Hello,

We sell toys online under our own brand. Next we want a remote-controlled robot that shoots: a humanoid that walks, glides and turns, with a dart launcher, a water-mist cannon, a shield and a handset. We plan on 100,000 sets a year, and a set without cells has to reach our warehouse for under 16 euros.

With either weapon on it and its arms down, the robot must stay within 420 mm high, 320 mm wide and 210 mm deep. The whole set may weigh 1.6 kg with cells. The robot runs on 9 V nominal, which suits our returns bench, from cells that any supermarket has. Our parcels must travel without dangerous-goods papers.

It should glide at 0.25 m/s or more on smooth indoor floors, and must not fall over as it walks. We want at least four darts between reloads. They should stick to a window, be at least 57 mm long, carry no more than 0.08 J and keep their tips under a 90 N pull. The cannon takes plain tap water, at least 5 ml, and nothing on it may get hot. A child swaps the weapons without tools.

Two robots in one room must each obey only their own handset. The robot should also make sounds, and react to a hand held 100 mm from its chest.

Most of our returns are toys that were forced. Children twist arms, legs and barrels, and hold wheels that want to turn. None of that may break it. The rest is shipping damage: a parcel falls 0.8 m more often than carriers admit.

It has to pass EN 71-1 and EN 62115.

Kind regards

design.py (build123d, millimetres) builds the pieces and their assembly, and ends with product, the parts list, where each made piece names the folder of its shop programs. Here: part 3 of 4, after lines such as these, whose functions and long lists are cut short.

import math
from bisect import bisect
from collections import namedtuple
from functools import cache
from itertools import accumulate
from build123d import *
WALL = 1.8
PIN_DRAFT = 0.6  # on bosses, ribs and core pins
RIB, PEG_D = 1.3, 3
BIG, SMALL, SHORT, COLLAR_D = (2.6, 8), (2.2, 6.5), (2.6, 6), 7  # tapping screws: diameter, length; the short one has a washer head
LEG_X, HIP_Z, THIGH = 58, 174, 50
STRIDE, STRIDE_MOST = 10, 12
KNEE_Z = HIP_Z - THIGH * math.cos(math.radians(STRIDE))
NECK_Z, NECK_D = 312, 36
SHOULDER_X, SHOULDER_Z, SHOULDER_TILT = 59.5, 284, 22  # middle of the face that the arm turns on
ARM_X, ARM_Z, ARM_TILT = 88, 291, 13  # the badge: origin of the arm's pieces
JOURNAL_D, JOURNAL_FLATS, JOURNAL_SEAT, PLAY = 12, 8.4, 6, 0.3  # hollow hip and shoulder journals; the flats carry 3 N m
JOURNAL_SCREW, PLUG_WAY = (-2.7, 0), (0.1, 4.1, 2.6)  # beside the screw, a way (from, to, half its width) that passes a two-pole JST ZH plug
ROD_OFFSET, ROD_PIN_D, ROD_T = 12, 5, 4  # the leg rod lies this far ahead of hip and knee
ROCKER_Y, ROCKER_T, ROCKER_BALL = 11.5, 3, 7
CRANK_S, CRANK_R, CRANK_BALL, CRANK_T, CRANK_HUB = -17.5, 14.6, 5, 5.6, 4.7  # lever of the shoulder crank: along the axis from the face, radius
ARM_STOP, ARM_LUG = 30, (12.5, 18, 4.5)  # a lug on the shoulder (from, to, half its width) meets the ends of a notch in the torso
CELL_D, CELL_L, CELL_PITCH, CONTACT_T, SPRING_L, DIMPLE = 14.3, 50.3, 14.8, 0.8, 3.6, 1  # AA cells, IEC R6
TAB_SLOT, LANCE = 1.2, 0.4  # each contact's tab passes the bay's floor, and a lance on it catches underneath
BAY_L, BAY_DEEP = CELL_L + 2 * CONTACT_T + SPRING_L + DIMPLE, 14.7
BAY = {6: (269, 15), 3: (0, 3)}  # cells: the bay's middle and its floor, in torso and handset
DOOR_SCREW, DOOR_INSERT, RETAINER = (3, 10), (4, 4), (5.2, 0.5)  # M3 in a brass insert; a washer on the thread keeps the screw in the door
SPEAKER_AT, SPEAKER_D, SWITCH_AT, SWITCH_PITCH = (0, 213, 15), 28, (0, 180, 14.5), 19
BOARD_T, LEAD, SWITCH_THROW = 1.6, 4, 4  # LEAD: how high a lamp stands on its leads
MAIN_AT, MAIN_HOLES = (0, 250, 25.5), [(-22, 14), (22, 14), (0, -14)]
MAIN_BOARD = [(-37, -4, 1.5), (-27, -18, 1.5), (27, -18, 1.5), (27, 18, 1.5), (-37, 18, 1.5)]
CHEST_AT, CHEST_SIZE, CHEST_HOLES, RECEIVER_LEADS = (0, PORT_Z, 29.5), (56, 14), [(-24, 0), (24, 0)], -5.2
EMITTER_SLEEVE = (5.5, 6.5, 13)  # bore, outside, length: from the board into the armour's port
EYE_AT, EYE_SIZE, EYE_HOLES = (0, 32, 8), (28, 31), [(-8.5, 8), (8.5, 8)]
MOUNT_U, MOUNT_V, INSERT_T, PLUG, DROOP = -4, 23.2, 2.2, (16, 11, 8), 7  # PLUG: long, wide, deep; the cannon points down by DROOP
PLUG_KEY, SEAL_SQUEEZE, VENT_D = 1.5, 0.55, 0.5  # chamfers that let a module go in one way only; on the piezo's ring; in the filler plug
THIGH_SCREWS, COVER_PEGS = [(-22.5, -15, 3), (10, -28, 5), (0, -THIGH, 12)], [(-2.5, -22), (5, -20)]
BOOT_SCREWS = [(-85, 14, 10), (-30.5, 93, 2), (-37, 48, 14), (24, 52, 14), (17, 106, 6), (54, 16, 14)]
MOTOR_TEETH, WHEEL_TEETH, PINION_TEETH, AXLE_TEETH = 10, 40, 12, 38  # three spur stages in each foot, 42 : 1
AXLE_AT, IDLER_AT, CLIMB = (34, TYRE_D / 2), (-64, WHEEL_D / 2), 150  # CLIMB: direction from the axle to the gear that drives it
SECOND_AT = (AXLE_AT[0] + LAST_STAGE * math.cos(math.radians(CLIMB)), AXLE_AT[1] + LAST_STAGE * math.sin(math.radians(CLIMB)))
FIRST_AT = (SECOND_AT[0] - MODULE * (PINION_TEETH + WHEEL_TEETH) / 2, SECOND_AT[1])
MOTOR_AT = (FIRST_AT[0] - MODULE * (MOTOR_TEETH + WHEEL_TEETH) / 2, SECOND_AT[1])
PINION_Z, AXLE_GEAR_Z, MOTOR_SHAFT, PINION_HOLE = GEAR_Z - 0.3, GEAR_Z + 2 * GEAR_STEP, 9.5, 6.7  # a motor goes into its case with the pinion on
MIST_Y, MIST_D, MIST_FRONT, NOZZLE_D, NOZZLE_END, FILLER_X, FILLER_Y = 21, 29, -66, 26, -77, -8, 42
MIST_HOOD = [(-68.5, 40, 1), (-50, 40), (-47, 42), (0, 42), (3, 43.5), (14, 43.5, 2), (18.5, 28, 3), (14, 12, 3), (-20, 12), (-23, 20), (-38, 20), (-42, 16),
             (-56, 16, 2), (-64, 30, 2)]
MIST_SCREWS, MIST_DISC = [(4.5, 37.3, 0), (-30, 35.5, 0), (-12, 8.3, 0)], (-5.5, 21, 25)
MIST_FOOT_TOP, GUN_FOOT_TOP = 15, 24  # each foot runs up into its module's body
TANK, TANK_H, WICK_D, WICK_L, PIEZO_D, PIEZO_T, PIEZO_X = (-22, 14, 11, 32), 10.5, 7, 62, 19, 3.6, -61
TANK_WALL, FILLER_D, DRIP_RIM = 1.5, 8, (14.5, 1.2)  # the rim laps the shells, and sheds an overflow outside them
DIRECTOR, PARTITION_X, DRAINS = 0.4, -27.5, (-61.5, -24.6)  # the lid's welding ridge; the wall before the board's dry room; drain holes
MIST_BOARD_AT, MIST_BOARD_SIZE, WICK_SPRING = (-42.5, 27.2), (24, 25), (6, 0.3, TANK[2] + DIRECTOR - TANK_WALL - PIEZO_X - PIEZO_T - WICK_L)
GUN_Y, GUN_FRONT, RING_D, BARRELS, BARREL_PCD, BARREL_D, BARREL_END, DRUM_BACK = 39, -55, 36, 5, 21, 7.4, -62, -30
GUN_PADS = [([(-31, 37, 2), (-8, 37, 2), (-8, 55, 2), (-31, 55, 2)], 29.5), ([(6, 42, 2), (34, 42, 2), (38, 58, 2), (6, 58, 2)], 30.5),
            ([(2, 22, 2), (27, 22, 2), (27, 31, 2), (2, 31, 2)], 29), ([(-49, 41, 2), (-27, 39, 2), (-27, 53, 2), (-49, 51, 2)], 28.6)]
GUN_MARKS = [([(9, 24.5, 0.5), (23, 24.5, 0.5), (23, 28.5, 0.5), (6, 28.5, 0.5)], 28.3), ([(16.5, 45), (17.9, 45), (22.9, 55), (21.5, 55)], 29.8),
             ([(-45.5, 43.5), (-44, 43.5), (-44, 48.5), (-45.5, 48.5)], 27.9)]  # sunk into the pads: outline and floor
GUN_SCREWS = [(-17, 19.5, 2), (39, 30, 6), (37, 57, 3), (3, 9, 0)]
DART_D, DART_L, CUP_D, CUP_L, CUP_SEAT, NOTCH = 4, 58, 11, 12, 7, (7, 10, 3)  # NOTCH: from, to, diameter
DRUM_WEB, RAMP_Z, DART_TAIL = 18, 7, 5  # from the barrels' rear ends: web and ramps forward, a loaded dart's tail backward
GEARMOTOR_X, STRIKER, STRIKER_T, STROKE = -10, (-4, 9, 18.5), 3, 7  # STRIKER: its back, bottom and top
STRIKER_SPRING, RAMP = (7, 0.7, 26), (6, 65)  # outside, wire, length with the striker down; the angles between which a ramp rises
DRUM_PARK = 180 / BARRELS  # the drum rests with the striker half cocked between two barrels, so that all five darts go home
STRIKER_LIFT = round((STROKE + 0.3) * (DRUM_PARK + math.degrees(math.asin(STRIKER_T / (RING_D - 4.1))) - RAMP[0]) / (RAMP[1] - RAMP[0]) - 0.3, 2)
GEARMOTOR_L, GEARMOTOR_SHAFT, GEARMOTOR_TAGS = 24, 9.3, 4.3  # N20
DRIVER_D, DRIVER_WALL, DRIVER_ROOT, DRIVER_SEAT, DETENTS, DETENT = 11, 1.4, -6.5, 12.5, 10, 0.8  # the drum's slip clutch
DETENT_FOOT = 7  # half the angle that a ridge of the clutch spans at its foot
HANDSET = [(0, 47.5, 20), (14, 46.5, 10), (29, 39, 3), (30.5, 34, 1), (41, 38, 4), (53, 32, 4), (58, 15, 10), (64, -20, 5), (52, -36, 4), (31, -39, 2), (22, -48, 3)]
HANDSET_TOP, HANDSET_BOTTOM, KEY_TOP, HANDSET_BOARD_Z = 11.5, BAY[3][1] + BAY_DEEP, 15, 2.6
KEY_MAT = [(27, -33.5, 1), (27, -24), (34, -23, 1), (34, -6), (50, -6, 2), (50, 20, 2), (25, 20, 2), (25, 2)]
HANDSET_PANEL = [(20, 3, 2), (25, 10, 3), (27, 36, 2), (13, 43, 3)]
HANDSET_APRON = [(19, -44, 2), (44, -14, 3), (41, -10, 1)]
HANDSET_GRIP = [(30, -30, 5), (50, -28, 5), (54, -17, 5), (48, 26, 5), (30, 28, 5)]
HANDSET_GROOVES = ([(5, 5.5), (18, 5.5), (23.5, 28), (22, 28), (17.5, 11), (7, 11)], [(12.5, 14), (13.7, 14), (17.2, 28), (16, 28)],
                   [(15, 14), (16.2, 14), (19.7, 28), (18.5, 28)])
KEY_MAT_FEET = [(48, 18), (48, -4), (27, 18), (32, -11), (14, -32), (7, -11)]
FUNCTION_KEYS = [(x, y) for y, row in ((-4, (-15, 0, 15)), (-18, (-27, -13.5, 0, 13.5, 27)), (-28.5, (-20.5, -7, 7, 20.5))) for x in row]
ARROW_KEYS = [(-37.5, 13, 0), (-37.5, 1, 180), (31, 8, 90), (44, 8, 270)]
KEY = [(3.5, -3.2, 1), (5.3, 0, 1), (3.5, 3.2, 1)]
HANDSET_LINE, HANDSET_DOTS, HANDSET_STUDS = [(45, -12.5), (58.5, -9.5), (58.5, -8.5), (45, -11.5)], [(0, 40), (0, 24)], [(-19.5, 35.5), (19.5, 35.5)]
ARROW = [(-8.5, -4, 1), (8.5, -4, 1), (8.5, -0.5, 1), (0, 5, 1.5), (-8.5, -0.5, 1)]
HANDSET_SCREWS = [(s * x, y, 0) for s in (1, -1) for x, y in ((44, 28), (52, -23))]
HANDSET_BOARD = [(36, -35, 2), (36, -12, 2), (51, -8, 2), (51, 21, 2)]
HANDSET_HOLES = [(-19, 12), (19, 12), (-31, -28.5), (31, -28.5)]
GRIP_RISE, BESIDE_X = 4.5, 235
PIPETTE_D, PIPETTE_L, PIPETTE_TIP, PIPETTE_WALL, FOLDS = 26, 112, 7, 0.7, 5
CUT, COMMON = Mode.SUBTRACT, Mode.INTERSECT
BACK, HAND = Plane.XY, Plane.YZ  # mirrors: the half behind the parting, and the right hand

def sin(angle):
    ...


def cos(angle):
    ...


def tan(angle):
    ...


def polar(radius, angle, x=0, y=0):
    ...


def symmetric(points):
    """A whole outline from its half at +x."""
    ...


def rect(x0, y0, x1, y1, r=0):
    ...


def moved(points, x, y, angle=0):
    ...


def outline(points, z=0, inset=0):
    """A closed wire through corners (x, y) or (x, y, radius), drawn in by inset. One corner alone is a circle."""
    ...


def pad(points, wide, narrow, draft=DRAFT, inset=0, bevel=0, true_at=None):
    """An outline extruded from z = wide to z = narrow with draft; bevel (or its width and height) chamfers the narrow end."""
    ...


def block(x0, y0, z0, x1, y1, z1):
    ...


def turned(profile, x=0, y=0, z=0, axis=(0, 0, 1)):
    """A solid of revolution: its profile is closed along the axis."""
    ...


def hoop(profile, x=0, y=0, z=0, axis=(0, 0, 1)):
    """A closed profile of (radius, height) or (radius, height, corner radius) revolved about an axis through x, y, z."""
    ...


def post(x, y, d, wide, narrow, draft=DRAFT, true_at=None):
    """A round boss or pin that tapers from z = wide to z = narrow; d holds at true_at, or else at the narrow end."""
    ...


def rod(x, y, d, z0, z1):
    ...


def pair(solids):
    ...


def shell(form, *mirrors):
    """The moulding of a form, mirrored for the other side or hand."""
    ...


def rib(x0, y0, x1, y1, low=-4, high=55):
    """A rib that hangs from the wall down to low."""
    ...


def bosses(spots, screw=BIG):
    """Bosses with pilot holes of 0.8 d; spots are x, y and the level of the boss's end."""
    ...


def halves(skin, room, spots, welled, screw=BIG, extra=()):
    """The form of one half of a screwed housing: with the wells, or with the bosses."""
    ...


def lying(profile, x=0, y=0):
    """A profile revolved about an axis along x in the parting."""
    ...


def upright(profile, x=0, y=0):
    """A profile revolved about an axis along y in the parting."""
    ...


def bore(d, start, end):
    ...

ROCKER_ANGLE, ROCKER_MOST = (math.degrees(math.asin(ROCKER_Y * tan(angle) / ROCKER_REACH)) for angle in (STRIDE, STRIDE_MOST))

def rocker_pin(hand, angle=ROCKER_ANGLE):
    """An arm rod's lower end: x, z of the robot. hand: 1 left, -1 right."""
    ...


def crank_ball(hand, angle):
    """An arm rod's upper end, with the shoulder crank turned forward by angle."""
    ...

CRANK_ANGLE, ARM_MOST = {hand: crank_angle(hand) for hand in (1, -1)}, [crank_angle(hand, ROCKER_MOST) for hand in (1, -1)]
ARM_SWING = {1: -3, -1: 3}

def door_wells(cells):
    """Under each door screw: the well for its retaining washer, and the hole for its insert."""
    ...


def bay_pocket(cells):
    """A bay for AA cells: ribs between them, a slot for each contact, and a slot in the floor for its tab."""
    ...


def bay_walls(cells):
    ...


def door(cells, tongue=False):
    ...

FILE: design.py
# ---------------------------------------------------------------- mist cannon
def module_foot(top, inset=0, droop=0):
    """The foot and keyed plug that both modules share, or with an inset their room. Each half of the plug has a tongue, whose bead catches under the socket."""
    long, wide, deep = PLUG
    lean, side = Rot(0, 0, -droop), wide / 2
    foot = pad([(-17, 0.2), (12, 0.2), (12 + 0.2 * top, top), (-17 - 0.55 * top, top)], -1.5, 10 - inset, inset=inset, bevel=1.5 - inset / 2, true_at=0)
    if inset:
        rooms = [pad(rect(-long / 2 + 1.3, -deep - 4, long / 2 - 1.3, 5), -2, side - 1.8, true_at=0), pad(rect(-4.1, -deep - 3, 4.1, 4), -1.8, side - 1.35, true_at=side)]
        slits = pair([pad(rect(3, -deep - 2.8, 4, 0), 0, side + 1, true_at=side)])
        return [lean * solid for solid in (foot, *rooms, *slits)]
    key = Plane.XZ * pad([(-long / 2 - 1, side - PLUG_KEY - 1.1), (-long / 2 + PLUG_KEY + 1.1, side + 1), (-long / 2 - 1, side + 1)], -2, deep + 3, 0)
    bead = [(-deep - 1.9, side - 0.5), (-deep - 1.9, side - 0.05), (-deep - 0.9, side + 0.8), (-deep - 0.67, side + 0.8), (-deep + 0.23, side - 0.1),
            (-deep + 0.23, side - 0.5)]
    plug = pad(rect(-long / 2 + 0.05, -deep - 2, long / 2 - 0.05, 3), -1, side, true_at=0).cut(key)
    return [lean * solid for solid in (foot, plug, Plane.YZ.location * pad(bead, -2.8, 2.8, 0))]


def plug_stops(droop=0):
    """Ribs over the block of the contact pins, clear of the tongue."""
    return [Rot(0, 0, -droop) * stop for stop in pair([rib(4.6, -PLUG[2] + 3, 7, -PLUG[2] + 3 + RIB, 0.6, 4)])]

@cache
def mist_form(side):
    (x, y, d), (u, v), (long, wide) = MIST_DISC, MIST_BOARD_AT, (size / 2 for size in MIST_BOARD_SIZE)
    with BuildPart() as skin:
        add(lying([(0, MIST_FRONT), (MIST_D / 2 - 1.5, MIST_FRONT + 0.3), (MIST_D / 2, MIST_FRONT + 2), (MIST_D / 2, 10), (0, 10.3)], 0, MIST_Y))
        add([lying([(10, u - 0.1), (MIST_D / 2 + 0.8, u), (MIST_D / 2 + 0.8, u + 7.6), (10, u + 7.7)], 0, MIST_Y) for u in (-58.5, -48.5, -38.5, -28.5)])
        add(pad(MIST_HOOD, -1, 17, bevel=(3, 2), true_at=0))
        add([*module_foot(MIST_FOOT_TOP, 0, DROOP), turned([(d / 2 + 0.5, -1), (d / 2, 20), (d / 2 - 1, 21), (9.6, 21), (9.2, 20), (8, 20), (7.6, 20.6)], x, y)])
        add([pad(moved([(0, 0, 0.8), (5, 0, 0.8), (2, 8.5, 0.8), (-3, 8.5, 0.8)], u, 22.7), 19, 16.2) for u in (-53, -41.5, -30)], mode=CUT)
        add(pad(rect(-36, 41.3, -33.5, 45), 20, -2), mode=CUT)
    with BuildPart() as room:
        add(lying([(0, MIST_FRONT + WALL), (MIST_D / 2 - WALL, MIST_FRONT + WALL + 0.3), (MIST_D / 2 - WALL, 8), (0, 8.3)], 0, MIST_Y))
        add([pad(MIST_HOOD, -2, 17 - 2.1, inset=WALL, bevel=(2, 1.3), true_at=0), *module_foot(MIST_FOOT_TOP, WALL, DROOP), post(x, y, d - 2 * WALL, -2, 18.4)])
        # ribs: the partition, which the tank's collar bears on; either side of the tank; and pockets for the board's corners
        add([*plug_stops(DROOP), rib(PARTITION_X, 0, PARTITION_X + RIB, 45),
             rib(TANK[0] + 3, TANK[1] - 3, TANK[0] + 3 + RIB, TANK[3] + 3, TANK_H + 0.1), rib(TANK[2] - 5, TANK[1] - 3, TANK[2] - 5 + RIB, TANK[3] + 2, TANK_H + 0.1)],
            mode=CUT)
        add([rib(u + s * (long - 3), v - 1.4, u + s * (long + 1.4), v + BOARD_T + 1.4, wide - 1.3) for s in (1, -1)], mode=CUT)
        add(pad(rect(u - long - 0.1, v - 0.1, u + long + 0.1, v + BOARD_T + 0.1), wide - 2, wide + 0.1, true_at=wide))
        if side < 0:
            add([rib(-33.2, 36, -26.8, 43, 0), rib(-20, 1, -8.8, 8.3, 0), rib(1, 38, 8, 44, 0)], mode=CUT)  # webs tie the screw wells to the wall
        add([lying(bore(PIEZO_D + 0.3, MIST_FRONT - 2, MIST_FRONT + 4), 0, MIST_Y), upright(bore(FILLER_D + 3.3, 36, 46), FILLER_X),
             lying(bore(WICK_D + 3.9, PARTITION_X - 1, PARTITION_X + 3), 0, MIST_Y), pad(rect(MIST_FRONT - 2, MIST_Y, MIST_FRONT + 2.2, MIST_Y + PIEZO_D / 2 + 1.4), -2, 1),
             *(pad(rect(drain - 1.2, 4, drain + 1.2, 10), -2, 1) for drain in DRAINS)])
        if side > 0:
            # gaps in the partition, for the supply leads and for the cup of the screw beside it
            add([pad(rect(PARTITION_X - 1, MIST_Y - 1.4, PARTITION_X + 3, MIST_Y + 1.4), 0, 9.4), post(*MIST_SCREWS[1][:2], 8.1, -2, 1.6)])
    return halves(skin.part, room.part, MIST_SCREWS, side < 0)


def make_mist_shell_inner():
    return shell(mist_form(1))


def make_mist_shell_outer():
    return shell(mist_form(-1), BACK)


def make_mist_nozzle():
    """z forward from the shells' face. Its sleeve presses the piezo's seal into the tank's cup, and is notched for the leads; a key turns the notch to them."""
    long, back = MIST_FRONT - NOZZLE_END, MIST_FRONT - PIEZO_X - SEAL_SQUEEZE
    with BuildPart() as piece:
        add(hoop([(6.4, long), (6.5, long - 1.7), (NOZZLE_D / 2 - 1.9, long - 1.7), (NOZZLE_D / 2 - 1.7, 0.1), (NOZZLE_D / 2, 0.1), (NOZZLE_D / 2 - 0.2, long - 1),
                  (NOZZLE_D / 2 - 1.2, long)]))
        add(hoop([(PIEZO_D / 2 - 1.6, back), (PIEZO_D / 2 - 0.3, back), (PIEZO_D / 2, back + 1), (PIEZO_D / 2 + 0.15, long - 1), (PIEZO_D / 2 - 1.8, long - 1)]))
        add([block(-0.8, PIEZO_D / 2 - 0.8, -1.6, 0.8, PIEZO_D / 2 + 1.2, 0.1), pad(rect(-0.8, PIEZO_D / 2 - 0.8, 0.8, NOZZLE_D / 2 - 1), long - 1.2, 0.1, PIN_DRAFT, true_at=0.1)])
        add(pad(rect(6, -1.8, 12, 1.8), back - 1, back + 2.3), mode=CUT)
        add(post(0, 9.7, 3, long + 1, long - 0.6), mode=CUT)
    return piece.part


def tank_cores():
    """The tank's three hollows: from the front, the piezo's cup and the wick's tube; from behind, the water's room; from above, the filler."""
    front, low, _, high = TANK
    wall, cup, end = TANK_WALL, PIEZO_X + PIEZO_T, TANK[2] - TANK_WALL
    tube_for_wick = [(PIEZO_D / 2 - 0.06, PIEZO_X - 2), (PIEZO_D / 2 - 0.12, cup), (WICK_D / 2 + 0.45, cup), (WICK_D / 2 + 0.1, front + wall)]
    water = Plane.YZ.location * pad(rect(low + wall, wall - TANK_H, high - wall, TANK_H - wall, 0.8), end + 2, front + wall, PIN_DRAFT, true_at=end)
    return lying(tube_for_wick, 0, MIST_Y), water, upright([(FILLER_D / 2 - 0.12, high - 3), (FILLER_D / 2 + 0.04, FILLER_Y + 3)], FILLER_X)


def make_tank():
    """One moulding, so that no seam crosses the seats of piezo and plug."""
    (front, low, back, high), cup, tube_r = TANK, PIEZO_X + PIEZO_T, WICK_D / 2 + 1.8
    body = [(front, low, 2), (back + 2, low), (back + 2, high), (front, high, 2)]
    collar = [(tube_r, PARTITION_X - 1.5), (tube_r + 1.6, PARTITION_X - 1.4), (tube_r + 1.6, PARTITION_X - 0.1), (tube_r, PARTITION_X - 0.05)]
    with BuildPart() as piece:
        add([pad(body, 0, way * TANK_H, bevel=1) for way in (1, -1)])
        add([lying([(0, PIEZO_X + 0.3), (PIEZO_D / 2 + 1.4, PIEZO_X + 0.3), (PIEZO_D / 2 + 1.4, cup + 1.2), (tube_r, cup + 1.7), *collar, (tube_r, front + 1)], 0, MIST_Y),
             upright([*bore(FILLER_D + 3, high - 1, FILLER_Y + 0.1), *bore(DRIP_RIM[0], FILLER_Y + 0.1, FILLER_Y + DRIP_RIM[1])], FILLER_X)])
        add([*tank_cores(), block(back - TANK_WALL, 0, -20, back + 5, 50, 20)], mode=CUT)
    return piece.part


def make_tank_lid():
    """z forward from its outer face, on the wick's axis. A rim locates it, and four fingers guide the spring and the wick.
    It is drawn standing on its energy director, a ridge of 70 degrees all round, which the ultrasonic horn then melts flat"""
    low, high, wall = TANK[1] - MIST_Y, TANK[3] - MIST_Y, TANK_WALL
    seam, rim, crest = rect(-TANK_H, low, TANK_H, high, 2.3), rect(wall - TANK_H, low + wall, TANK_H - wall, high - wall, 0.8), wall + DIRECTOR
    with BuildPart() as piece:
        add(pad(rect(-TANK_H, low, TANK_H, high, 1.8), 0, wall))
        add(pad(seam, wall - 0.1, crest, 35, 0.7, true_at=crest).cut(pad(seam, crest + 0.1, wall - 0.2, 35, 0.8, true_at=crest)))
        add(pad(rim, 1, crest + 1.2, inset=0.12, true_at=wall).cut(pad(rim, crest + 2, 0.5, inset=1.4, true_at=wall)))
        add([pad(moved(rect(WICK_D / 2 + 0.1, -0.6, WICK_D / 2 + 1.8, 0.6), 0, 0, 45 + 90 * k), 1, 11, PIN_DRAFT, bevel=(0.3, 1)) for k in range(4)])
    return piece.part


def make_filler_plug():
    """z up from the cannon's top; the tail is a grip, and lies toward the back. A pinhole lets air in, and is too fine to let water out."""
    with BuildPart() as piece:
        add(pad([(-7.5, -7.5, 5), (4, -7.5, 3), (7, -5), (22, -5, 2), (22, 5, 2), (7, 5), (4, 7.5, 3), (-7.5, 7.5, 5)], 1.6, 3.4))
        add([rod(0, 0, 12, DRIP_RIM[1] + 0.05, 2), turned([(FILLER_D / 2 - 0.2, -5), (FILLER_D / 2 + 0.22, -4), (FILLER_D / 2 + 0.28, 1.5)]),
             pad(rect(-6, -5.5, -1, 5.5, 2), 3, 5.4, bevel=0.6)])
        add([post(0, 0, 4.6, -6, 0.5), rod(1, 0, VENT_D, 0, 4)], mode=CUT)
    return piece.part


def coil(outside, wire_d, length):
    with BuildPart() as piece:
        with BuildSketch():
            Circle(outside / 2)
            Circle(outside / 2 - wire_d, mode=CUT)
        extrude(amount=length)
    return piece.part


def make_wick_spring():
    return coil(*WICK_SPRING)


# ---------------------------------------------------------------- dart launcher
def gun_barrel(x0, x1, radius, inset=0):
    """A length of the launcher's body: twelve-sided, with a ridge on the parting."""
    ring = lambda x, r: Plane.YZ.offset(x) * outline([polar(r, 30 * k, GUN_Y) for k in range(12)])
    r = radius - inset
    return Solid.make_loft([ring(x0 + inset, r - 3.5), ring(x0 + inset + 3.5, r), ring(x1 - inset - 3.5, r), ring(x1 - inset, r - 3.5)],
                           ruled=True) - gun_ends(x0 + inset, x1 - inset)


def gun_ends(x0, x1):
    return [pad(rect(x0 - 9, -20, x0 + 0.1, 90), 40, -40, true_at=-3), pad(rect(x1 - 0.1, -20, x1 + 9, 90), 40, -40, true_at=-3)]


@cache
def gun_form(side):
    back, low, high = STRIKER
    seat = back + STRIKER_SPRING[2]
    with BuildPart() as skin:
        add(lying([(0, GUN_FRONT), (RING_D / 2 + 3, GUN_FRONT + 0.3), (RING_D / 2 + 4.5, GUN_FRONT + 2), (RING_D / 2 + 4.5, 46), (RING_D / 2 - 2, 51.6), (0, 52)], 0,
                  GUN_Y))
        add([gun_barrel(-45, -3, 28), gun_barrel(1, 47, 30), *module_foot(GUN_FOOT_TOP)])
        add([pad(points, 10, top, bevel=1.5) for points, top in GUN_PADS])
        add([pad(rect(u, 39.5, u + 1.6, 52.5), 33, 28.8) for u in (-26, -22, -18, -14)] + [pad(rect(u, 45, u + 1.4, 55), 33, 29.8) for u in (14, 24)], mode=CUT)
        add([pad(points, 33, floor) for points, floor in GUN_MARKS], mode=CUT)
    with BuildPart() as room:
        add(lying([(0, GUN_FRONT + WALL), (RING_D / 2 + 2.6, GUN_FRONT + WALL + 0.2), (RING_D / 2 + 2.6, 45), (RING_D / 2 - 3, 49.8), (0, 50.2)], 0, GUN_Y))
        add([gun_barrel(-45, -3, 28, 1.9), gun_barrel(1, 47, 30, 1.9), *module_foot(GUN_FOOT_TOP, WALL)])
        add([pad(points, 5, top - 2.2, inset=WALL + 0.2, bevel=0.8) for points, top in GUN_PADS])
        # a bulkhead that the darts are pushed home against, slotted for the striker
        add(rib(DRUM_BACK + DART_TAIL, GUN_Y - 32, DRUM_BACK + DART_TAIL + WALL, GUN_Y + 32), mode=CUT)
        add([pad(rect(DRUM_BACK, GUN_Y + low - 0.3, DRUM_BACK + 8, GUN_Y + high + 0.3), -3, STRIKER_T / 2 + 0.2, true_at=1),
             lying(bore(DRIVER_D + 3, DRUM_BACK, DRUM_BACK + 8), 0, GUN_Y)])
        # bulkheads for the gear motor, the last one open for its rear boss and tags; rails, side ribs and spring seat for the striker
        add([*plug_stops(), *(rib(GEARMOTOR_X + u, GUN_Y - 10, GEARMOTOR_X + u + 1.5, GUN_Y + low - 1, z)
                              for u, z in ((-1.6, -4), (4, -4), (17, -4), (GEARMOTOR_L + 0.1, 3)))], mode=CUT)
        add([rib(-24, GUN_Y + low - 0.35 - RIB, seat + 1, GUN_Y + low - 0.35), rib(-24, GUN_Y + high + 0.35, seat + 1, GUN_Y + high + 0.35 + RIB),
             rib(seat, GUN_Y + low - 1, seat + 1.5, GUN_Y + high + 1)], mode=CUT)
        add([rib(u, GUN_Y + low - 1, u + RIB, GUN_Y + high + 1, z) for u, z in ((-8, STRIKER_T / 2 + 0.2), (10, STRIKER_SPRING[0] / 2 + 0.4))], mode=CUT)
        add([pad(rect(GEARMOTOR_X - 0.1, GUN_Y - 6.15, GEARMOTOR_X + GEARMOTOR_L + 0.1, GUN_Y + 6.15), -3, 5.1, PIN_DRAFT, true_at=0),
             lying(bore(4.4, GEARMOTOR_X - 4, GEARMOTOR_X), 0, GUN_Y), lying(bore(RING_D + PLAY, GUN_FRONT - 2, GUN_FRONT + 4), 0, GUN_Y)])
    return halves(skin.part, room.part, GUN_SCREWS, side < 0)


def make_launcher_shell_inner():
    return shell(gun_form(1))


def make_launcher_shell_outer():
    return shell(gun_form(-1), BACK)


def barrel_places():
    """On each barrel's axis, x outward."""
    return [Rot(0, 0, 360 * k / BARRELS) * Pos(BARREL_PCD / 2, 0) for k in range(BARRELS)]


def barrel_bore():
    """It narrows toward the rear, where a flat rises 0.3 into the dart's way: the face of the finger that holds the dart by its notch."""
    flat = Plane.XZ * pad([(DART_D / 2 - 0.58, -2), (4, -2), (4, 14), (DART_D / 2 + 0.32, 14)], -3, 3, 0)
    return post(0, 0, DART_D + 0.2, DRUM_BACK - BARREL_END + 1, -1, PIN_DRAFT).cut(flat)


def finger_slits():
    root, tip = 12, 3
    return [*(pad(rect(0, s * 0.9, 5, s * 1.7), -1, root, PIN_DRAFT, true_at=root) for s in (1, -1)), pad(rect(0.2, -1.3, 5, 1.3), -1.2, tip, PIN_DRAFT),
            pad(rect(3.2, -1.3, 4.8, 1.3), -0.8, root - 0.5, PIN_DRAFT, true_at=root)]


def detent(r, angle):
    """A ridge or groove of the slip clutch, with flanks of about 54 degrees, on a circle of radius r."""
    return [polar(r, angle - DETENT_FOOT), polar(r + DETENT, angle - 1.5), polar(r + DETENT, angle + 1.5), polar(r, angle + DETENT_FOOT)]


def make_barrel_block():
    """z forward from the barrels' rear ends. The grooved socket between the barrels takes the drum driver; the notch clocks the muzzle ring."""
    long, r = DRUM_BACK - BARREL_END, BARREL_PCD / 2
    centres = [polar(r, 360 * k / BARRELS) for k in range(BARRELS)]
    grooves = [corner for k in range(DETENTS) for corner in detent(DRIVER_D / 2 + 0.15, 360 * k / DETENTS)]
    with BuildPart() as piece:
        add(rod(0, 0, RING_D - 5 + 0.04, DRUM_WEB, DRUM_WEB + 1.8))
        add([post(x, y, BARREL_D, DRUM_WEB + 1, end, PIN_DRAFT, true_at=DRUM_WEB) for x, y in centres for end in (0, long)])
        add(pad(centres, DRUM_WEB + 1, DRIVER_SEAT, PIN_DRAFT))
        add([pad(moved(rect(0, -0.5, r - 3, 0.5), 0, 0, 360 * k / BARRELS), DRUM_WEB + 1, long - 4, PIN_DRAFT, true_at=long - 4) for k in range(BARRELS)])
        add(post(0, 0, 2.2, DRUM_WEB + 1, long - 3.5, PIN_DRAFT))
        add([place * solid for place in barrel_places() for solid in (barrel_bore(), *finger_slits())], mode=CUT)
        add([pad(grooves, DRIVER_SEAT - 1, DRUM_WEB, PIN_DRAFT, true_at=DRUM_WEB), block(-20, -1.1, DRUM_WEB - 1, 1 - (RING_D - 5) / 2, 1.1, DRUM_WEB + 3)], mode=CUT)
    return piece.part


def make_drum_driver():
    """z as the barrel block. Pressed on the gear motor's D shaft; the ridges on its two prongs lie in the block's grooves.
    They carry the 0.14 N m that cocks the striker, and click over at about 0.22, under the motor's stall."""
    floor, r, tip = DRUM_BACK - GEARMOTOR_X + GEARMOTOR_SHAFT, DRIVER_D / 2, DRUM_WEB - 0.1
    with BuildPart() as piece:
        add([post(0, 0, 7.6, floor + 1, floor - 7.4, PIN_DRAFT), post(0, 0, DRIVER_D, floor, tip, PIN_DRAFT)])
        add([pad([*detent(r + 0.03, angle), polar(r - 0.8, angle)], floor, tip, PIN_DRAFT, true_at=tip) for angle in (0, 180)])
        add([post(0, 0, DRIVER_D - 2 * DRIVER_WALL, tip + 1, floor + WALL, PIN_DRAFT, true_at=tip), pad(rect(-2, -9, 2, 9), tip + 1, DRIVER_ROOT, PIN_DRAFT, true_at=tip),
             hoop([(r - 0.3, tip), (r + 1.2, tip - 1.5), (r + 1.2, tip + 1), (r - 0.3, tip + 1)])], mode=CUT)
        add([rod(0, 0, 2.96, floor - 8, floor).cut(block(1, -2, floor - 9, 2, 2, floor + 1)), turned([(1.9, floor - 7.5), (0.9, floor - 6.5)])], mode=CUT)
    return piece.part


def make_muzzle_ring():
    """z as the barrel block. Five ramps on its back cock the striker and drop it behind each dart; a ledge keeps the barrel block in.
    Ramps, flange and the striker's guides run in silicone grease; the slip clutch stays dry."""
    inner, outer, flange, front = (RING_D - 5) / 2, RING_D / 2, DRUM_BACK - GUN_FRONT - WALL - 0.5, DRUM_BACK - GUN_FRONT + 1.5
    cut_at = lambda angle, rise: (Plane.XZ * outline([(inner + 0.4, 1), (outer - 0.5, 1), (outer - 0.52 - 0.018 * rise, -rise),
                                                      (inner + 0.42 + 0.018 * rise, -rise)])).rotate(Axis.Z, angle)
    ramp = Solid.make_loft([cut_at(RAMP[0] + (RAMP[1] - RAMP[0]) * k / 6, (STROKE + 0.3) * k / 6 - 0.3) for k in range(7)])
    with BuildPart() as piece:
        with BuildSketch(Plane.XZ):
            Polygon((inner + 0.2, RAMP_Z), (outer - 0.3, RAMP_Z), (outer - 0.1, flange - 1.6), (outer + 1.8, flange - 1.6), (outer + 1.8, flange), (outer, flange),
                    (outer - 0.05, front - 0.5), (outer - 0.5, front),
                    (inner - 0.6, front), (inner - 0.7, DRUM_WEB + 1.85), (inner - 0.03, DRUM_WEB + 1.85), align=None)
        revolve(axis=Axis.Z)
        add([Pos(0, 0, RAMP_Z) * Rot(0, 0, 360 * k / BARRELS) * ramp for k in range(BARRELS)] + [block(-inner - 0.5, -1, DRUM_WEB - 0.6, 0.9 - inner, 1,
                DRUM_WEB + 1.85)])
    return piece.part


def make_striker():
    """In the launcher's frame, y from the drum's axis: the upper nose rides on the ramps, the lower one hits the dart."""
    back, low, high = STRIKER
    middle, nose = (low + high) / 2, DRUM_BACK - RAMP_Z + 0.02
    with BuildPart() as piece:
        with BuildSketch(Plane.XY.offset(-STRIKER_T / 2)):
            Polygon((DRUM_BACK + 0.4, low), (back, low), (back, middle - 2.2), (back + 5, middle - 1.8), (back + 5, middle + 1.8), (back, middle + 2.2), (back, high),
                    (nose, high),
                    (nose, 15.2), (DRUM_BACK + 5, 14.6), (DRUM_BACK + 5, 12.6), (DRUM_BACK + 0.4, 12), align=None)
        extrude(amount=STRIKER_T)
    return piece.part


def make_striker_spring():
    return coil(*STRIKER_SPRING[:2], STRIKER_SPRING[2] - STRIKER_LIFT)


def make_dart_shaft():
    start, end, d = NOTCH
    r = DART_D / 2
    with BuildPart() as piece:
        add(lying([(r - 0.5, 0), (r, 0.5), (r, start - 0.5), (d / 2, start), (d / 2, end), (r, end + 0.5), (r, DART_L - 5.5), (r - 0.7, DART_L - 5),
                   (r - 0.7, DART_L - 2.5), (r, DART_L - 2.45), (r, DART_L - 0.6), (r - 0.6, DART_L)]))
    return piece.part


def shaft_in_cup():
    return Rot(0, -90, 0) * Pos(CUP_SEAT - DART_L, 0) * make_dart_shaft()


def make_dart_cup():
    with BuildPart() as piece:
        with BuildSketch(Plane.XZ):
            Polygon((0, 0), (3, 0), (3.2, 8), (CUP_D / 2, CUP_L - 0.8), (CUP_D / 2, CUP_L), (CUP_D / 2 - 0.7, CUP_L), (2.4, 9.4), (0, 9), align=None)
        revolve(axis=Axis.Z)
        add(shaft_in_cup(), mode=CUT)
    return piece.part


# ---------------------------------------------------------------- pipette and handset
def make_pipette():
    """Along z, from the bellows' end to the open tip."""
    skin = pipette_outline(PIPETTE_L + 2)
    with BuildPart() as piece:
        revolve(Plane.XZ * Face(outline(skin)), Axis.Z)
        revolve(Plane.XZ * (Face(outline([(-2, 0), *skin[1:-1], (-2, PIPETTE_L + 2)], inset=PIPETTE_WALL)) & Face(outline(rect(0, -5, 30, 200)))), Axis.Z, mode=CUT)
        add(block(-9, -9, PIPETTE_L, 9, 9, PIPETTE_L + 9), mode=CUT)
    return piece.part


def pipette_outline(end):
    r, tip, pitch = PIPETTE_D / 2, PIPETTE_TIP / 2, 6
    folds = [corner for k in range(FOLDS) for corner in ((r, pitch * (k + 0.5), 2), (r - 3, pitch * (k + 1), 1.2))]
    return [(0, 0), (r - 3, 0, 2), *folds, (tip + 0.6, pitch * FOLDS + 18, 8), (tip, end), (0, end)]


def key_outlines():
    return [moved(symmetric(KEY), x, y) for x, y in FUNCTION_KEYS] + [moved(ARROW, *place) for place in ARROW_KEYS]


@cache
def handset_form(side):
    top = HANDSET_TOP if side > 0 else HANDSET_BOTTOM
    with BuildPart() as skin:
        add(pad(symmetric(HANDSET), -1, top, bevel=(2.5, 3), true_at=0))
        if side > 0:
            add([pad(symmetric(HANDSET_PANEL), top - 1, top + 1.6, bevel=1), pad(symmetric(HANDSET_APRON), top - 1, top + 0.8, bevel=0.5),
                 *pair([pad([(24.5, -7.5, 2), (47, -7.5, 2), (53, 2, 2), (51, 21, 2), (40, 27, 2), (29, 22, 2)], top - 1, top + 0.8, bevel=0.5)])])
            add([pad(rect(-w, y - 0.6, w, y + 0.6), top + 3, top + 0.1) for y, w in ((-37, 13), (-39.3, 16), (-41.6, 18))], mode=CUT)
            add(pair([pad(HANDSET_LINE, top + 2, top - 0.5, true_at=top), *(pad(points, top + 4, top + 0.8) for points in HANDSET_GROOVES)]), mode=CUT)
            add([post(x, y, d, top + 4, top + 0.8) for spots, d in ((HANDSET_DOTS, 3), (HANDSET_STUDS, 4.4)) for x, y in spots], mode=CUT)
            add([pad(moved(rect(-2.6, -0.5, 2.6, 0.5), x, y, 55), top + 0.5, top + 1.5) for x, y in HANDSET_STUDS])
        else:
            add(pair([pad(HANDSET_GRIP, top - 1, top + GRIP_RISE, bevel=2.5)]))
    with BuildPart() as room:
        add(pad(symmetric(HANDSET), -2, top - WALL, inset=WALL, bevel=(1.5, 2), true_at=0))
        if side > 0:
            add(bosses([(x, y, HANDSET_BOARD_Z + BOARD_T) for x, y in HANDSET_HOLES], SMALL), mode=CUT)
            add([pad(points, top - 3, top + 2, inset=-0.3, true_at=top) for points in key_outlines()])
        else:
            add(pair([pad(HANDSET_GRIP, top - 3, top + GRIP_RISE - WALL, inset=WALL, bevel=1.6)]))
            add(bay_walls(3), mode=CUT)
    extra = [bay_pocket(3), *door_wells(3)] if side < 0 else []
    return halves(skin.part, room.part, HANDSET_SCREWS, side < 0, extra=extra)


def make_handset_top():
    return shell(handset_form(1))


def make_handset_bottom():
    return shell(handset_form(-1), BACK)


def make_handset_door():
    return door(3)


def key_centres():
    return [*FUNCTION_KEYS, *((x, y) for x, y, _ in ARROW_KEYS)]


def make_key_mat():
    """Sixteen keys on one web, each with a plunger over its switch; feet keep the web off the board."""
    web, board = HANDSET_TOP - WALL - 1.1, HANDSET_BOARD_Z + BOARD_T
    with BuildPart() as piece:
        add(pad(symmetric(KEY_MAT), web, web + 1, 0))
        add([pad(points, web + 0.5, KEY_TOP, bevel=0.7, true_at=HANDSET_TOP) for points in key_outlines()])
        add([post(x, y, 2.6, web + 0.5, board + 2.4) for x, y in key_centres()] + [post(s * x, y, 2.4, web + 0.5, board) for s in (1, -1) for x, y in KEY_MAT_FEET])
    return piece.part


# ---------------------------------------------------------------- boards
def bare_board(corners, holes=()):
    with BuildPart() as piece:
        with BuildSketch():
            add(Face(outline(corners)))
            if holes:
                with Locations(*holes):
                    Circle(1.2, mode=CUT)
        extrude(amount=BOARD_T)
    return piece.part


def board_outline(size):
    return rect(-size[0] / 2, -size[1] / 2, size[0] / 2, size[1] / 2, 1.5)


def make_main_board():
    return bare_board(MAIN_BOARD, MAIN_HOLES)


def make_chest_board():
    return bare_board(board_outline(CHEST_SIZE), CHEST_HOLES)


def make_eye_board():
    return bare_board(board_outline(EYE_SIZE), EYE_HOLES)


def make_mist_board():
    return bare_board(board_outline(MIST_BOARD_SIZE))


def make_handset_board():
    return bare_board(symmetric(HANDSET_BOARD), HANDSET_HOLES)


# ---------------------------------------------------------------- bought parts
def make_screw(d, length):
    """Pan-head tapping screw with a cross recess."""
    with BuildPart() as piece:
        with BuildSketch(Plane.XZ):
            Polygon((0, -length), (0.1 * d, -length), (d / 2, 0.8 * d - length), (d / 2, 0), (0.95 * d, 0), (0.95 * d, 0.48 * d), (0.63 * d, 0.83 * d), (0, 0.83 * d),
                    align=None)
        revolve(axis=Axis.Z)
        with BuildSketch(Plane.XY.offset(0.83 * d)):
            Rectangle(d, 0.22 * d)
            Rectangle(0.22 * d, d)
        extrude(amount=-0.45 * d, mode=CUT)
    return piece.part


def make_collar_screw():
    """Tapping screw with a washer head, that keeps a lever on its pin."""
    with BuildPart() as piece:
        add([make_screw(*SHORT), rod(0, 0, COLLAR_D, 0, 0.6)])
    return piece.part


def make_dowel(d, length):
    with BuildPart() as piece:
        Cylinder(d / 2, length, align=(Align.CENTER, Align.CENTER, Align.MIN))
        chamfer(piece.edges().filter_by(GeomType.CIRCLE), 0.1 * d)
    return piece.part


def make_o_ring(inside, cord):
    with BuildPart() as piece:
        Torus((inside + cord) / 2, cord / 2)
    return piece.part


def make_cell():
    r = CELL_D / 2
    with BuildPart() as piece:
        add(turned([(r - 0.4, 0), (r, 0.5), (r, CELL_L - 1.7), (r - 0.4, CELL_L - 1.2), (2.55, CELL_L - 1.2), (2.55, CELL_L)]))
    return piece.part


def make_contact(spring, dimple):
    """A battery contact plate: z toward the cells, y up from their axis. spring, dimple: their places along x, or None. Its tab has a lance."""
    places, under = [x for x in (spring, dimple) if x is not None], -CELL_D / 2 - WALL - 0.1
    with BuildPart() as piece:
        add(block(min(places) - 6.6, -CELL_D / 2, 0.03, max(places) + 6.6, CELL_D / 2, CONTACT_T))
        if spring is not None:
            add(turned([(4, 0.4), (4, CONTACT_T + 0.5), (2, CONTACT_T + SPRING_L)], spring))
        if dimple is not None:
            add(turned([(2.8, 0.4), (2.2, CONTACT_T + DIMPLE)], dimple))
        add(block(places[0] - 1.5, under - 2.4, 0.2, places[0] + 1.5, 0, 0.7))
        add(Plane.YZ.offset(places[0]) * pad([(under - 2.1, 0.6), (under, TAB_SLOT + LANCE), (under, 0.6)], -0.8, 0.8, 0))
    return piece.part


def make_door_screw():
    """ISO 7045, pan head with a cross recess."""
    d, length = DOOR_SCREW
    with BuildPart() as piece:
        add(turned([(d / 2 - 0.35, -length), (d / 2, 0.35 - length), (d / 2, 0), (2.8, 0), (2.8, 1), (1.6, 2.4)]))
        add([block(-x, -y, 1.1, x, y, 3) for x, y in ((1.4, 0.3), (0.3, 1.4))], mode=CUT)
    return piece.part


def make_door_insert():
    d, length = DOOR_INSERT
    with BuildPart() as piece:
        add(hoop(rect(DOOR_SCREW[0] / 2, -length, d / 2, 0)))
    return piece.part


def make_retainer():
    """Its bore is under the thread's crest, so it stays on the screw once that has been driven through it."""
    d, thick = RETAINER
    with BuildPart() as piece:
        add(hoop(rect(DOOR_SCREW[0] / 2 - 0.04, 0, d / 2, thick)))
    return piece.part


def make_led(d):
    with BuildPart() as piece:
        add(turned([(d / 2 + 0.4, 0), (d / 2 + 0.4, 1), (d / 2, 1), (d / 2, 1.72 * d, d / 2 - 0.15), (0, 1.72 * d)]))
        add(block(-1.5, -0.25, -4, 1.5, 0.25, 0.5))
    return piece.part


def make_emitter_sleeve():
    """Black tube, pushed over an emitter's flange down to the board: it keeps the emitter's stray light from the receiver."""
    inside, outside, length = EMITTER_SLEEVE
    with BuildPart() as piece:
        add(hoop(rect(inside / 2, 0, outside / 2, length)))
    return piece.part


def make_receiver():
    """A 38 kHz infrared receiver in its daylight filter, lying on the board with its lens on the axis and its leads bent down."""
    with BuildPart() as piece:
        add([block(-2.5, -4.45, 0.05, 2.5, 2.5, 2.85), turned([(2, 2.5), (2, 4.8, 1.9), (0, 4.8)]), block(-2.8, RECEIVER_LEADS - 0.15, 0, 2.8, -4, 1)])
    return piece.part


def make_motor_can():
    """130 size: shaft along +z from the front face."""
    with BuildPart() as piece:
        with BuildSketch():
            Circle(10)
            Rectangle(15, 22, mode=COMMON)
        extrude(amount=-25)
        add([rod(0, 0, 10, -27, -24), rod(0, 0, 6, -1, 1.6)])
        add([rod(0, 0, 2.06, -26, 2), rod(0, 0, 13.4, -18, -4)], mode=CUT)
    return piece.part


def make_motor_rotor():
    with BuildPart() as piece:
        add([rod(0, 0, 2, -25.9, MOTOR_SHAFT), rod(0, 0, 12.8, -17.8, -4.2)])
    return piece.part


def make_gearmotor_case():
    """N20 size with its gearbox: shaft along +z from the front plate."""
    with BuildPart() as piece:
        with BuildSketch():
            Circle(6)
            Rectangle(13, 10, mode=COMMON)
        extrude(amount=-GEARMOTOR_L)
        add([block(-6, -5, -9, 6, 5, 0), rod(0, 0, 4, -1, 0.6), rod(0, 0, 5, -GEARMOTOR_L - 1.2, 1 - GEARMOTOR_L)])
        add([block(s * GEARMOTOR_TAGS - 0.15, -0.75, -GEARMOTOR_L - 2, s * GEARMOTOR_TAGS + 0.15, 0.75, 1 - GEARMOTOR_L) for s in (1, -1)])
        add([rod(0, 0, 3.06, -8, 1), rod(0, 0, 6.4, -3.2, -1)], mode=CUT)
    return piece.part


def make_gearmotor_shaft():
    with BuildPart() as piece:
        add([rod(0, 0, 3, -7.9, GEARMOTOR_SHAFT), rod(0, 0, 6, -3.1, -1.1)])
        add(block(1, -2, 1.2, 2, 2, 10), mode=CUT)
    return piece.part


def make_speaker():
    with BuildPart() as piece:
        add(turned([(6.5, -5), (6.5, -3), (12, -2), (SPEAKER_D / 2, -2), (SPEAKER_D / 2, 0), (12.3, 0), (5, -1.2), (0, -0.6)]))
    return piece.part


def make_switch_body():
    """Panel slide switch: its flange's top at z = 0."""
    with BuildPart() as piece:
        add([block(-12, -2.8, -0.5, 12, 2.8, 0), block(-5.5, -2.8, -5.5, 5.5, 2.8, -0.2)])
        add([rod(s * SWITCH_PITCH / 2, 0, 2.4, -2, 1) for s in (1, -1)] + [block(-3.6, -1.55, -1, 3.6, 1.55, 1), block(-4.6, -2.05, -3.1, 4.6, 2.05, -0.9)], mode=CUT)
    return piece.part


def make_switch_slider():
    with BuildPart() as piece:
        add([block(-1.5, -1.5, -2, 1.5, 1.5, 11.5), block(-2.55, -2, -3.05, 2.55, 2, -0.95)])
    return piece.part


def make_piezo():
    """A 16 mm perforated disc in its silicone ring."""
    with BuildPart() as piece:
        add(turned([(PIEZO_D / 2, 0), (PIEZO_D / 2, PIEZO_T), (5, PIEZO_T), (5, 0.8), (0, 0.8)]))
    return piece.part


def make_wick():
    with BuildPart() as piece:
        Cylinder(WICK_D / 2, WICK_L, align=(Align.CENTER, Align.CENTER, Align.MIN))
    return piece.part


def make_pogo_plug():
    """Two sprung pins in a block, pointing to -z."""
    with BuildPart() as piece:
        add([block(-6.55, -2.5, 0.3, 6.55, 2.5, 5.2), *(rod(x, 0, 1.5, 0, 1) for x in (-2.5, 2.5))])
    return piece.part

def make_pogo_pads():
    with BuildPart() as piece:
        add(block(-6, -4, -7, 6, 4, 0))
    return piece.part


# ---------------------------------------------------------------- places
HANDS = (1, -1)  # left, right
FRONT, SIDE, OVER = Location(Plane.XZ), Location(Plane.YZ), Rot(0, 180, 0)
REAR, HEAD_AT = FRONT * OVER, Pos(0, 0, NECK_Z) * FRONT
ROCKER_AT = FRONT * Pos(0, HIP_Z, ROCKER_Y) * Rot(0, 0, ROCKER_ANGLE)
HANDSET_AT = Pos(BESIDE_X, 0, HANDSET_BOTTOM + GRIP_RISE)
GUN_AT = Pos(BESIDE_X, -135, max(top for _, top in GUN_PADS))
DRUM_AT = GUN_AT * Pos(DRUM_BACK, GUN_Y) * Rot(-90, 0, 0) * Rot(0, -90, 0)
PARKED = DRUM_AT * Rot(0, 0, -DRUM_PARK)
DART_LEAN = math.degrees(math.atan((CUP_D - DART_D) / 2 / (DART_L - CUP_SEAT + CUP_L - 1.3)))
DARTS = [Pos(BESIDE_X + 14 * (k - BARRELS // 2), -215, DART_D / 2 / cos(DART_LEAN) - 0.5 * tan(DART_LEAN)) * Rot(0, 0, 90) * Rot(0, -DART_LEAN, 0)
         for k in range(BARRELS)]


def outward(hand):
    """x backward, z away from the middle."""
    return SIDE * Rot(90 - 90 * hand, 0, 0)


def shoulder(hand, forward=0):
    return Pos(hand * SHOULDER_X, 0, SHOULDER_Z) * Rot(0, -hand * SHOULDER_TILT, 0) * Rot(-forward, 0, 0)


def arm(hand):
    return shoulder(hand, ARM_SWING[hand]) * shoulder(hand).inverse() * Pos(hand * ARM_X, 0, ARM_Z) * Rot(0, -hand * ARM_TILT, 0)


def crank(hand, along):
    return shoulder(hand, CRANK_ANGLE[hand]) * Pos(hand * along, 0, 0) * Rot(0, hand * 90, 0)


def arm_rod(hand):
    (x, y), (u, v) = rocker_pin(hand), crank_ball(hand, CRANK_ANGLE[hand])
    return FRONT * Pos(x, y, ROCKER_Y + ROCKER_T / 2 + PLAY) * Rot(0, 0, math.degrees(math.atan2(v - y, u - x)))


def mount(hand, v):
    return arm(hand) * Pos(hand * MOUNT_U, 0, v) * Rot(0, 0, 90 - 90 * hand)


def hip(hand, x=LEG_X, y=0):
    return Pos(hand * x, y, HIP_Z) * Rot(-hand * STRIDE, 0, 0)


def boot(hand):
    return Pos(hand * LEG_X, -hand * THIGH * sin(STRIDE), 0) * SIDE


MIST_FOOT = arm(-1) * Pos(-MOUNT_U, 0, MOUNT_V) * SIDE
MIST_AT = MIST_FOOT * Rot(0, 0, DROOP)


def in_mist(x, way):
    """On the cannon's axis, z backward (1) or forward (-1)."""
    return MIST_AT * Pos(x, MIST_Y) * Rot(0, way * 90, 0)


def meshed(angle, teeth, other, toward):
    """The angle at which a gear meshes with one that stands at angle and has it in the direction toward."""
    return (toward + 180 - (180 - (toward - angle) * teeth) / other) % (360 / other)


FIRST_TURN = meshed(0, MOTOR_TEETH, WHEEL_TEETH, 0)
SECOND_TURN = meshed(FIRST_TURN, PINION_TEETH, WHEEL_TEETH, 0)
AXLE_TURN = meshed(SECOND_TURN, PINION_TEETH, AXLE_TEETH, CLIMB - 180)


def wheels(at, reach):
    return [boot(hand) * Pos(*at) * turn * Pos(0, 0, -reach) for hand in HANDS for turn in (Pos(), OVER)]


def screws(frame, spots, way=-1, grip=WALL):
    """Screws into bosses that end at spots; their heads lie toward way along z."""
    return [frame * Pos(x, y, way * (grip - z)) * Rot(0, 90 - 90 * way, 0) for x, y, z in spots]


def on_board(at, holes, lift):
    return [(at[0] + x, at[1] + y, at[2] + lift) for x, y in holes]


BAYS = ((REAR, 6), (HANDSET_AT * OVER, 3))


def bay_end(frame, cells, k, end):
    """On the axis of cell k at one end wall of a bay, z into the bay."""
    y, floor = BAY[cells]
    return frame * Pos((k - (cells - 1) / 2) * CELL_PITCH, y + end * BAY_L / 2, floor + CELL_D / 2 + 0.05) * Rot(90, 0, 0) * Rot(0, 90 - 90 * end, 0)


def point(frame, x=0, y=0, z=0):
    return [round(v, 3) for v in (frame * Pos(x, y, z)).position]


def direction(frame, x=0, y=0, z=1):
    return [round(v, 5) for v in (frame * Pos(x, y, z)).position - frame.position]


# ---------------------------------------------------------------- lists
NAME = {1: "left", -1: "right"}
X, Y, Z = [1, 0, 0], [0, 1, 0], [0, 0, 1]
WHITE, GREY, BLACK, NATURAL = "#f2f3f5 plastic", "#4d4e4c plastic", "#1f2224 plastic", "#ece9df plastic"


def copies(name, first=1, count=1):
    return [f"{name}-{k}" for k in range(first, first + count)]


def ones(*names):
    return [f"{name}-1" for name in names]


def share(hand, name, count=1):
    """One side's copies of a piece that both sides use: the left ones come first."""
    return copies(name, 1 + count * (hand < 0), count)


def own(hand, *names):
    """Pieces that only one side uses."""
    return ones(*(f"{NAME[hand].title()} {name}" for name in names))


def made(material, finish, *names, **more):
    return {name: {"folder": name.lower().replace(" ", "_"), "material": material, "finish": finish, **more} for name in names}


def bought(what, *names, **more):
    return {name: {"bought": what, **more} for name in names}


def handed(*names):
    return [f"{side} {name}" for side in ("Left", "Right") for name in names]


def put(what, frame=None, z=1, travel=40, x=0, y=0):
    """A step of the order: the copies come in along an axis of frame."""
    return {"put": what, **({"from": direction(frame, x, y, z), "travel": travel} if frame is not None else {})}


def hinge(name, on, at, axis, span=None, **more):
    """A joint that moves the body of the same name, unless more says otherwise."""
    return {"name": name, "type": "hinge", "on": on, "moves": name, "at": at, "axis": axis, **({"range": span} if span else {}), **more}


def stride(forward):
    """The range of a joint that stands STRIDE off its middle."""
    return sorted((forward * (STRIDE - STRIDE_MOST), forward * (STRIDE + STRIDE_MOST)))


def leg_bodies(hand):
    side, (first, second) = NAME[hand], share(hand, "Cluster gear", 2)
    boot_parts = [*own(hand, "boot outer", "boot inner", "instep outer", "instep inner", "ankle disc"), *share(hand, "Boot screw", len(BOOT_SCREWS)),
                  *share(hand, "Rod pin"),
                  *share(hand, "Gearcase"), *share(hand, "Gearcase lid"), *share(hand, "Gearcase screw", 2), *share(hand, "Foot motor"), *share(hand, "Gear pin", 2)]
    return {f"{side} boot": boot_parts,
            f"{side} thigh": [*own(hand, "thigh outer", "thigh inner", "hip cover"), *share(hand, "Thigh screw", len(THIGH_SCREWS)), *share(hand, "Hip crank"),
                              *share(hand, "Hip screw")],
            f"{side} leg rod": share(hand, "Leg rod"),
            f"{side} wheels": [*share(hand, "Axle"), *share(hand, "Axle gear"), *share(hand, "Wheel", 2), *share(hand, "Tyre", 2)],
            f"{side} idlers": [*share(hand, "Idler axle"), *copies("Wheel", 5 + 2 * (hand < 0), 2)],
            f"{side} second gear": [second], f"{side} first gear": [first], f"{side} rotor": [*share(hand, "Foot motor rotor"), *share(hand, "Motor pinion")]}


MIST = [*ones("Mist shell inner", "Mist shell outer", "Mist nozzle", "Tank", "Tank lid", "Filler plug", "Piezo disc", "Wick", "Wick spring", "Mist board",
              "Module contacts"), *copies("Mist screw", 1, len(MIST_SCREWS))]
DRUM = ones("Barrel block", "Muzzle ring", "Drum driver", "Launcher motor shaft")


def arm_bodies(hand):
    carried = ones("Shoulder insert", "Shield") if hand > 0 else [*ones("Module socket", "Socket contacts"), *MIST]
    shared = [copy for name, count in (("Shoulder cap", 1), ("Shoulder badge", 1), ("Upper arm half", 2), ("Shoulder screw", 3), ("Forearm screw", 2), ("Fist screw", 1))
              for copy in share(hand, name, count)]
    return {f"{NAME[hand]} arm": [*own(hand, "shoulder front", "shoulder back", "forearm outer", "forearm inner", "fist front", "fist back"), *shared, *carried],
            f"{NAME[hand]} crank": [copy for name in ("Shoulder crank", "Clutch hub", "Clutch ring", "Clutch screw") for copy in share(hand, name)],
            f"{NAME[hand]} arm rod": share(hand, "Arm rod")}


def leg_joints(hand):
    side, on = NAME[hand], f"{NAME[hand]} boot"
    return [hinge(f"{side} leg rod", on, point(boot(hand), -ROD_OFFSET, KNEE_Z), X, stride(hand)),
            *(hinge(f"{side} {name}", on, point(boot(hand), *at), X) for name,
              at in (("wheels", AXLE_AT), ("idlers", IDLER_AT), ("second gear", SECOND_AT), ("first gear", FIRST_AT), ("rotor", MOTOR_AT)))]


def arm_joints(hand):
    side, swing = NAME[hand], ARM_MOST
    return [hinge(f"{side} shoulder", "torso", point(shoulder(hand)), direction(shoulder(hand), 1, 0, 0), [CRANK_ANGLE[hand] - swing[1], CRANK_ANGLE[hand] - swing[0]],
                  moves=f"{side} crank"),
            hinge(f"{side} clutch", f"{side} crank", point(shoulder(hand)), direction(shoulder(hand), 1, 0, 0), [ARM_SWING[hand] - ARM_STOP, ARM_SWING[hand] + ARM_STOP],
                  moves=f"{side} arm", holds_by=share(hand, "Clutch ring") + own(hand, "shoulder front")),
            hinge(f"{side} arm rod", "rocker", point(arm_rod(hand)), Y)]


def gear_train(hand):
    side, (first, second) = NAME[hand], share(hand, "Cluster gear", 2)
    return [{"follows": f"{side} second gear", "drive": f"{side} wheels", "ratio": -AXLE_TEETH / PINION_TEETH, "between": [second, *share(hand, "Axle gear")]},
            {"follows": f"{side} first gear", "drive": f"{side} second gear", "ratio": -WHEEL_TEETH / PINION_TEETH, "between": [first, second]},
            {"follows": f"{side} rotor", "drive": f"{side} first gear", "ratio": -WHEEL_TEETH / MOTOR_TEETH, "between": [*share(hand, "Motor pinion"), first]}]


def linkage(hand):
    side, (x, z) = NAME[hand], crank_ball(hand, CRANK_ANGLE[hand])
    return [{"between": [f"{side} leg rod", "torso"], "at": [hand * LEG_X, -ROD_OFFSET, HIP_Z], "axis": X},
            {"between": [f"{side} arm rod", f"{side} crank"], "type": "slot", "at": [x, -CRANK_R * cos(CRANK_ANGLE[hand]), z], "axis": direction(arm_rod(hand), 0, 1, 0),
             "along": Y}]


def side_joins(hand):
    (axle,), (idler,) = share(hand, "Axle"), share(hand, "Idler axle")
    glued = [own(hand, "hip cover", "thigh outer"), own(hand, "instep outer", "boot outer"), own(hand, "instep inner", "boot inner"),
             own(hand, "ankle disc", "boot outer"), [*own(hand, "back strap"), "Torso back-1"],
             [*share(hand, "Ear"), "Head front-1"], [*share(hand, "Shoulder cap"), *own(hand, "shoulder front")],
             [*share(hand, "Shoulder badge"), *own(hand, "shoulder front")],
             ["Shoulder insert-1" if hand > 0 else "Module socket-1", *own(hand, "shoulder front")]]
    pressed = [[*share(hand, "Motor pinion"), *share(hand, "Foot motor rotor")], *([copy, axle] for copy in share(hand, "Axle gear") + share(hand, "Wheel", 2)),
               *([copy, idler] for copy in copies("Wheel", 5 + 2 * (hand < 0), 2)),
               *zip(share(hand, "Tyre", 2), share(hand, "Wheel", 2)), share(hand, "Emitter sleeve") + share(hand, "Infrared emitter")]
    soldered = [[*share(hand, "Eye LED"), "Eye board-1"], [*share(hand, "Infrared emitter"), "Chest board-1"]]
    return [[*both, how] for how, pairs in (("glue", glued), ("press", pressed), ("solder", soldered), ("overmould", [share(hand, "Hip block") + share(hand, "Hip pin")]))
            for both in pairs]


def group(name, *steps):
    return {"group": name, "steps": list(steps)}


def leg_order(hand):
    side, at, (first, second) = NAME[hand], boot(hand), share(hand, "Cluster gear", 2)
    wheel_sets, idlers = [*zip(share(hand, "Wheel", 2), share(hand, "Tyre", 2))], copies("Wheel", 5 + 2 * (hand < 0), 2)
    return [group(f"{side} axle", put(share(hand, "Axle")), put(share(hand, "Axle gear"), at, -1)),
            group(f"{side} motor", put(share(hand, "Foot motor") + share(hand, "Foot motor rotor")), put(share(hand, "Motor pinion"), at)),
            *(group(f"{side} wheel {k}", put([rim]), put([tyre], at, z)) for k, (rim, tyre), z in zip((1, 2), wheel_sets, (-1, 1))),
            group(f"{side} drive", put(share(hand, "Gearcase")), put([f"@{side} motor"], at, -1),
                  put(share(hand, "Gear pin", 2), at), put([first], at), put([second], at),
                  put([f"@{side} axle"], at, travel=50), put(share(hand, "Gearcase lid"), at), put(share(hand, "Gearcase screw", 2), at),
                  put([f"@{side} wheel 1"], at, -1), put([f"@{side} wheel 2"], at)),
            group(f"{side} idlers", put(share(hand, "Idler axle")), put(idlers[:1], at, -1), put(idlers[1:], at)),
            group(f"{side} hip block", put(share(hand, "Hip pin")), put(share(hand, "Hip block"), at, -hand)),
            group(f"{side} hip", put(share(hand, "Hip crank")), put([f"@{side} hip block"], at, hand), put(own(hand, "thigh inner"), at, hand),
                  put(share(hand, "Hip screw"), at, hand)),
            group(f"{side} leg", put(own(hand, "boot outer")), put([f"@{side} drive"], at, -hand, 60), put([f"@{side} idlers"], at, -hand),
                  put(share(hand, "Rod pin"), at, -hand), put(share(hand, "Leg rod"), at, -hand),
                  put(own(hand, "boot inner"), at, -hand, 60), put(share(hand, "Boot screw", len(BOOT_SCREWS)), at, -hand, 60), put(own(hand, "instep inner"), at, -hand),
                  put(own(hand, "instep outer"), at, hand),
                  put(own(hand, "ankle disc"), at, hand), put([f"@{side} hip"], at, -hand, 70), put(own(hand, "thigh outer"), at, hand),
                  put(share(hand, "Thigh screw", len(THIGH_SCREWS)), at, -hand, 50), put(own(hand, "hip cover"), at, hand))]


def arm_order(hand):
    side, front, across, (ahead, behind) = NAME[hand], arm(hand) * FRONT, arm(hand) * outward(hand), share(hand, "Upper arm half", 2)
    top = [put(["Shoulder insert-1"], front, -1)] if hand > 0 else [put(["Socket contacts-1"], front, -1), put(["Module socket-1"], front, -1)]
    return [group(f"{side} fist", put(own(hand, "fist front")), put(own(hand, "fist back"), front, -1), put(share(hand, "Fist screw"), front, -1)),
            group(f"{side} upper arm", put([ahead]), put([behind], front, -1)),
            group(f"{side} forearm", put(own(hand, "forearm outer")), put([f"@{side} fist"], across, -1, 60), put([f"@{side} upper arm"], across, -1, 50),
                  put(own(hand, "forearm inner"), across, -1, 50), put(share(hand, "Forearm screw", 2), across, -1)),
            group(f"{side} crank", put(share(hand, "Shoulder crank")), put(share(hand, "Clutch hub"), crank(hand, 0)), put(share(hand, "Clutch screw"), crank(hand, 0)),
                  put(share(hand, "Clutch ring"), crank(hand, 0))),
            group(f"{side} arm", put(own(hand, "shoulder front")), put([f"@{side} forearm"], front, -1, 60), put([f"@{side} crank"], front, -1, 50), *top,
                  put(own(hand, "shoulder back"), front, -1),
                  put(share(hand, "Shoulder screw", 3), front, -1), put(share(hand, "Shoulder cap"), across), put(share(hand, "Shoulder badge"), front))]


CONTACTS = {6: [*copies("Bridge contact", 1, 3), *copies("Return contact", 1, 2), "Minus contact-1", "Plus contact-1"],
            3: ["Bridge contact-4", "Return contact-3", "Minus contact-2", "Plus contact-2"]}


def bay_joins(cells, housing, first):
    """first: the number of the bay's first door screw."""
    return [*([copy, housing, "snap"] for copy in CONTACTS[cells]), *([copy, housing, "press"] for copy in copies("Door insert", first, 2)),
            *([*both, "press"] for both in zip(copies("Retaining washer", first, 2), copies("Door screw", first, 2)))]


# ---------------------------------------------------------------- harness
WIRE_D, WIRE_PITCH, PIN_PITCH = 1, 1.15, 1.5
WAY = (PLUG_WAY[0] + PLUG_WAY[1]) / 2  # the middle of a journal's way
COLOURS = ("red", "black", "yellow", "blue", "white")
MAIN_FACE = FRONT * Pos(*MAIN_AT) * OVER * Pos(0, 0, BOARD_T)


def wire(colour, stops):
    """One core through stops (body, frame, x, y, z), running smoothly from each to the next."""
    spots = [Vector(point(*stop[1:])) for stop in stops]
    legs = [(q - p).normalized() for p, q in zip(spots, spots[1:])]
    ways = [(a + b).normalized() for a, b in zip([legs[0], *legs], [*legs, legs[-1]])]
    return {"d": WIRE_D, "finish": f"{colour} rubber", "through": [[stop[0], list(spot), [round(v, 3) for v in heading]]
                                                                   for stop, spot, heading in zip(stops, spots, ways)]}


def stations(body, frame, *spots):
    return [(body, frame, *spot) for spot in spots]
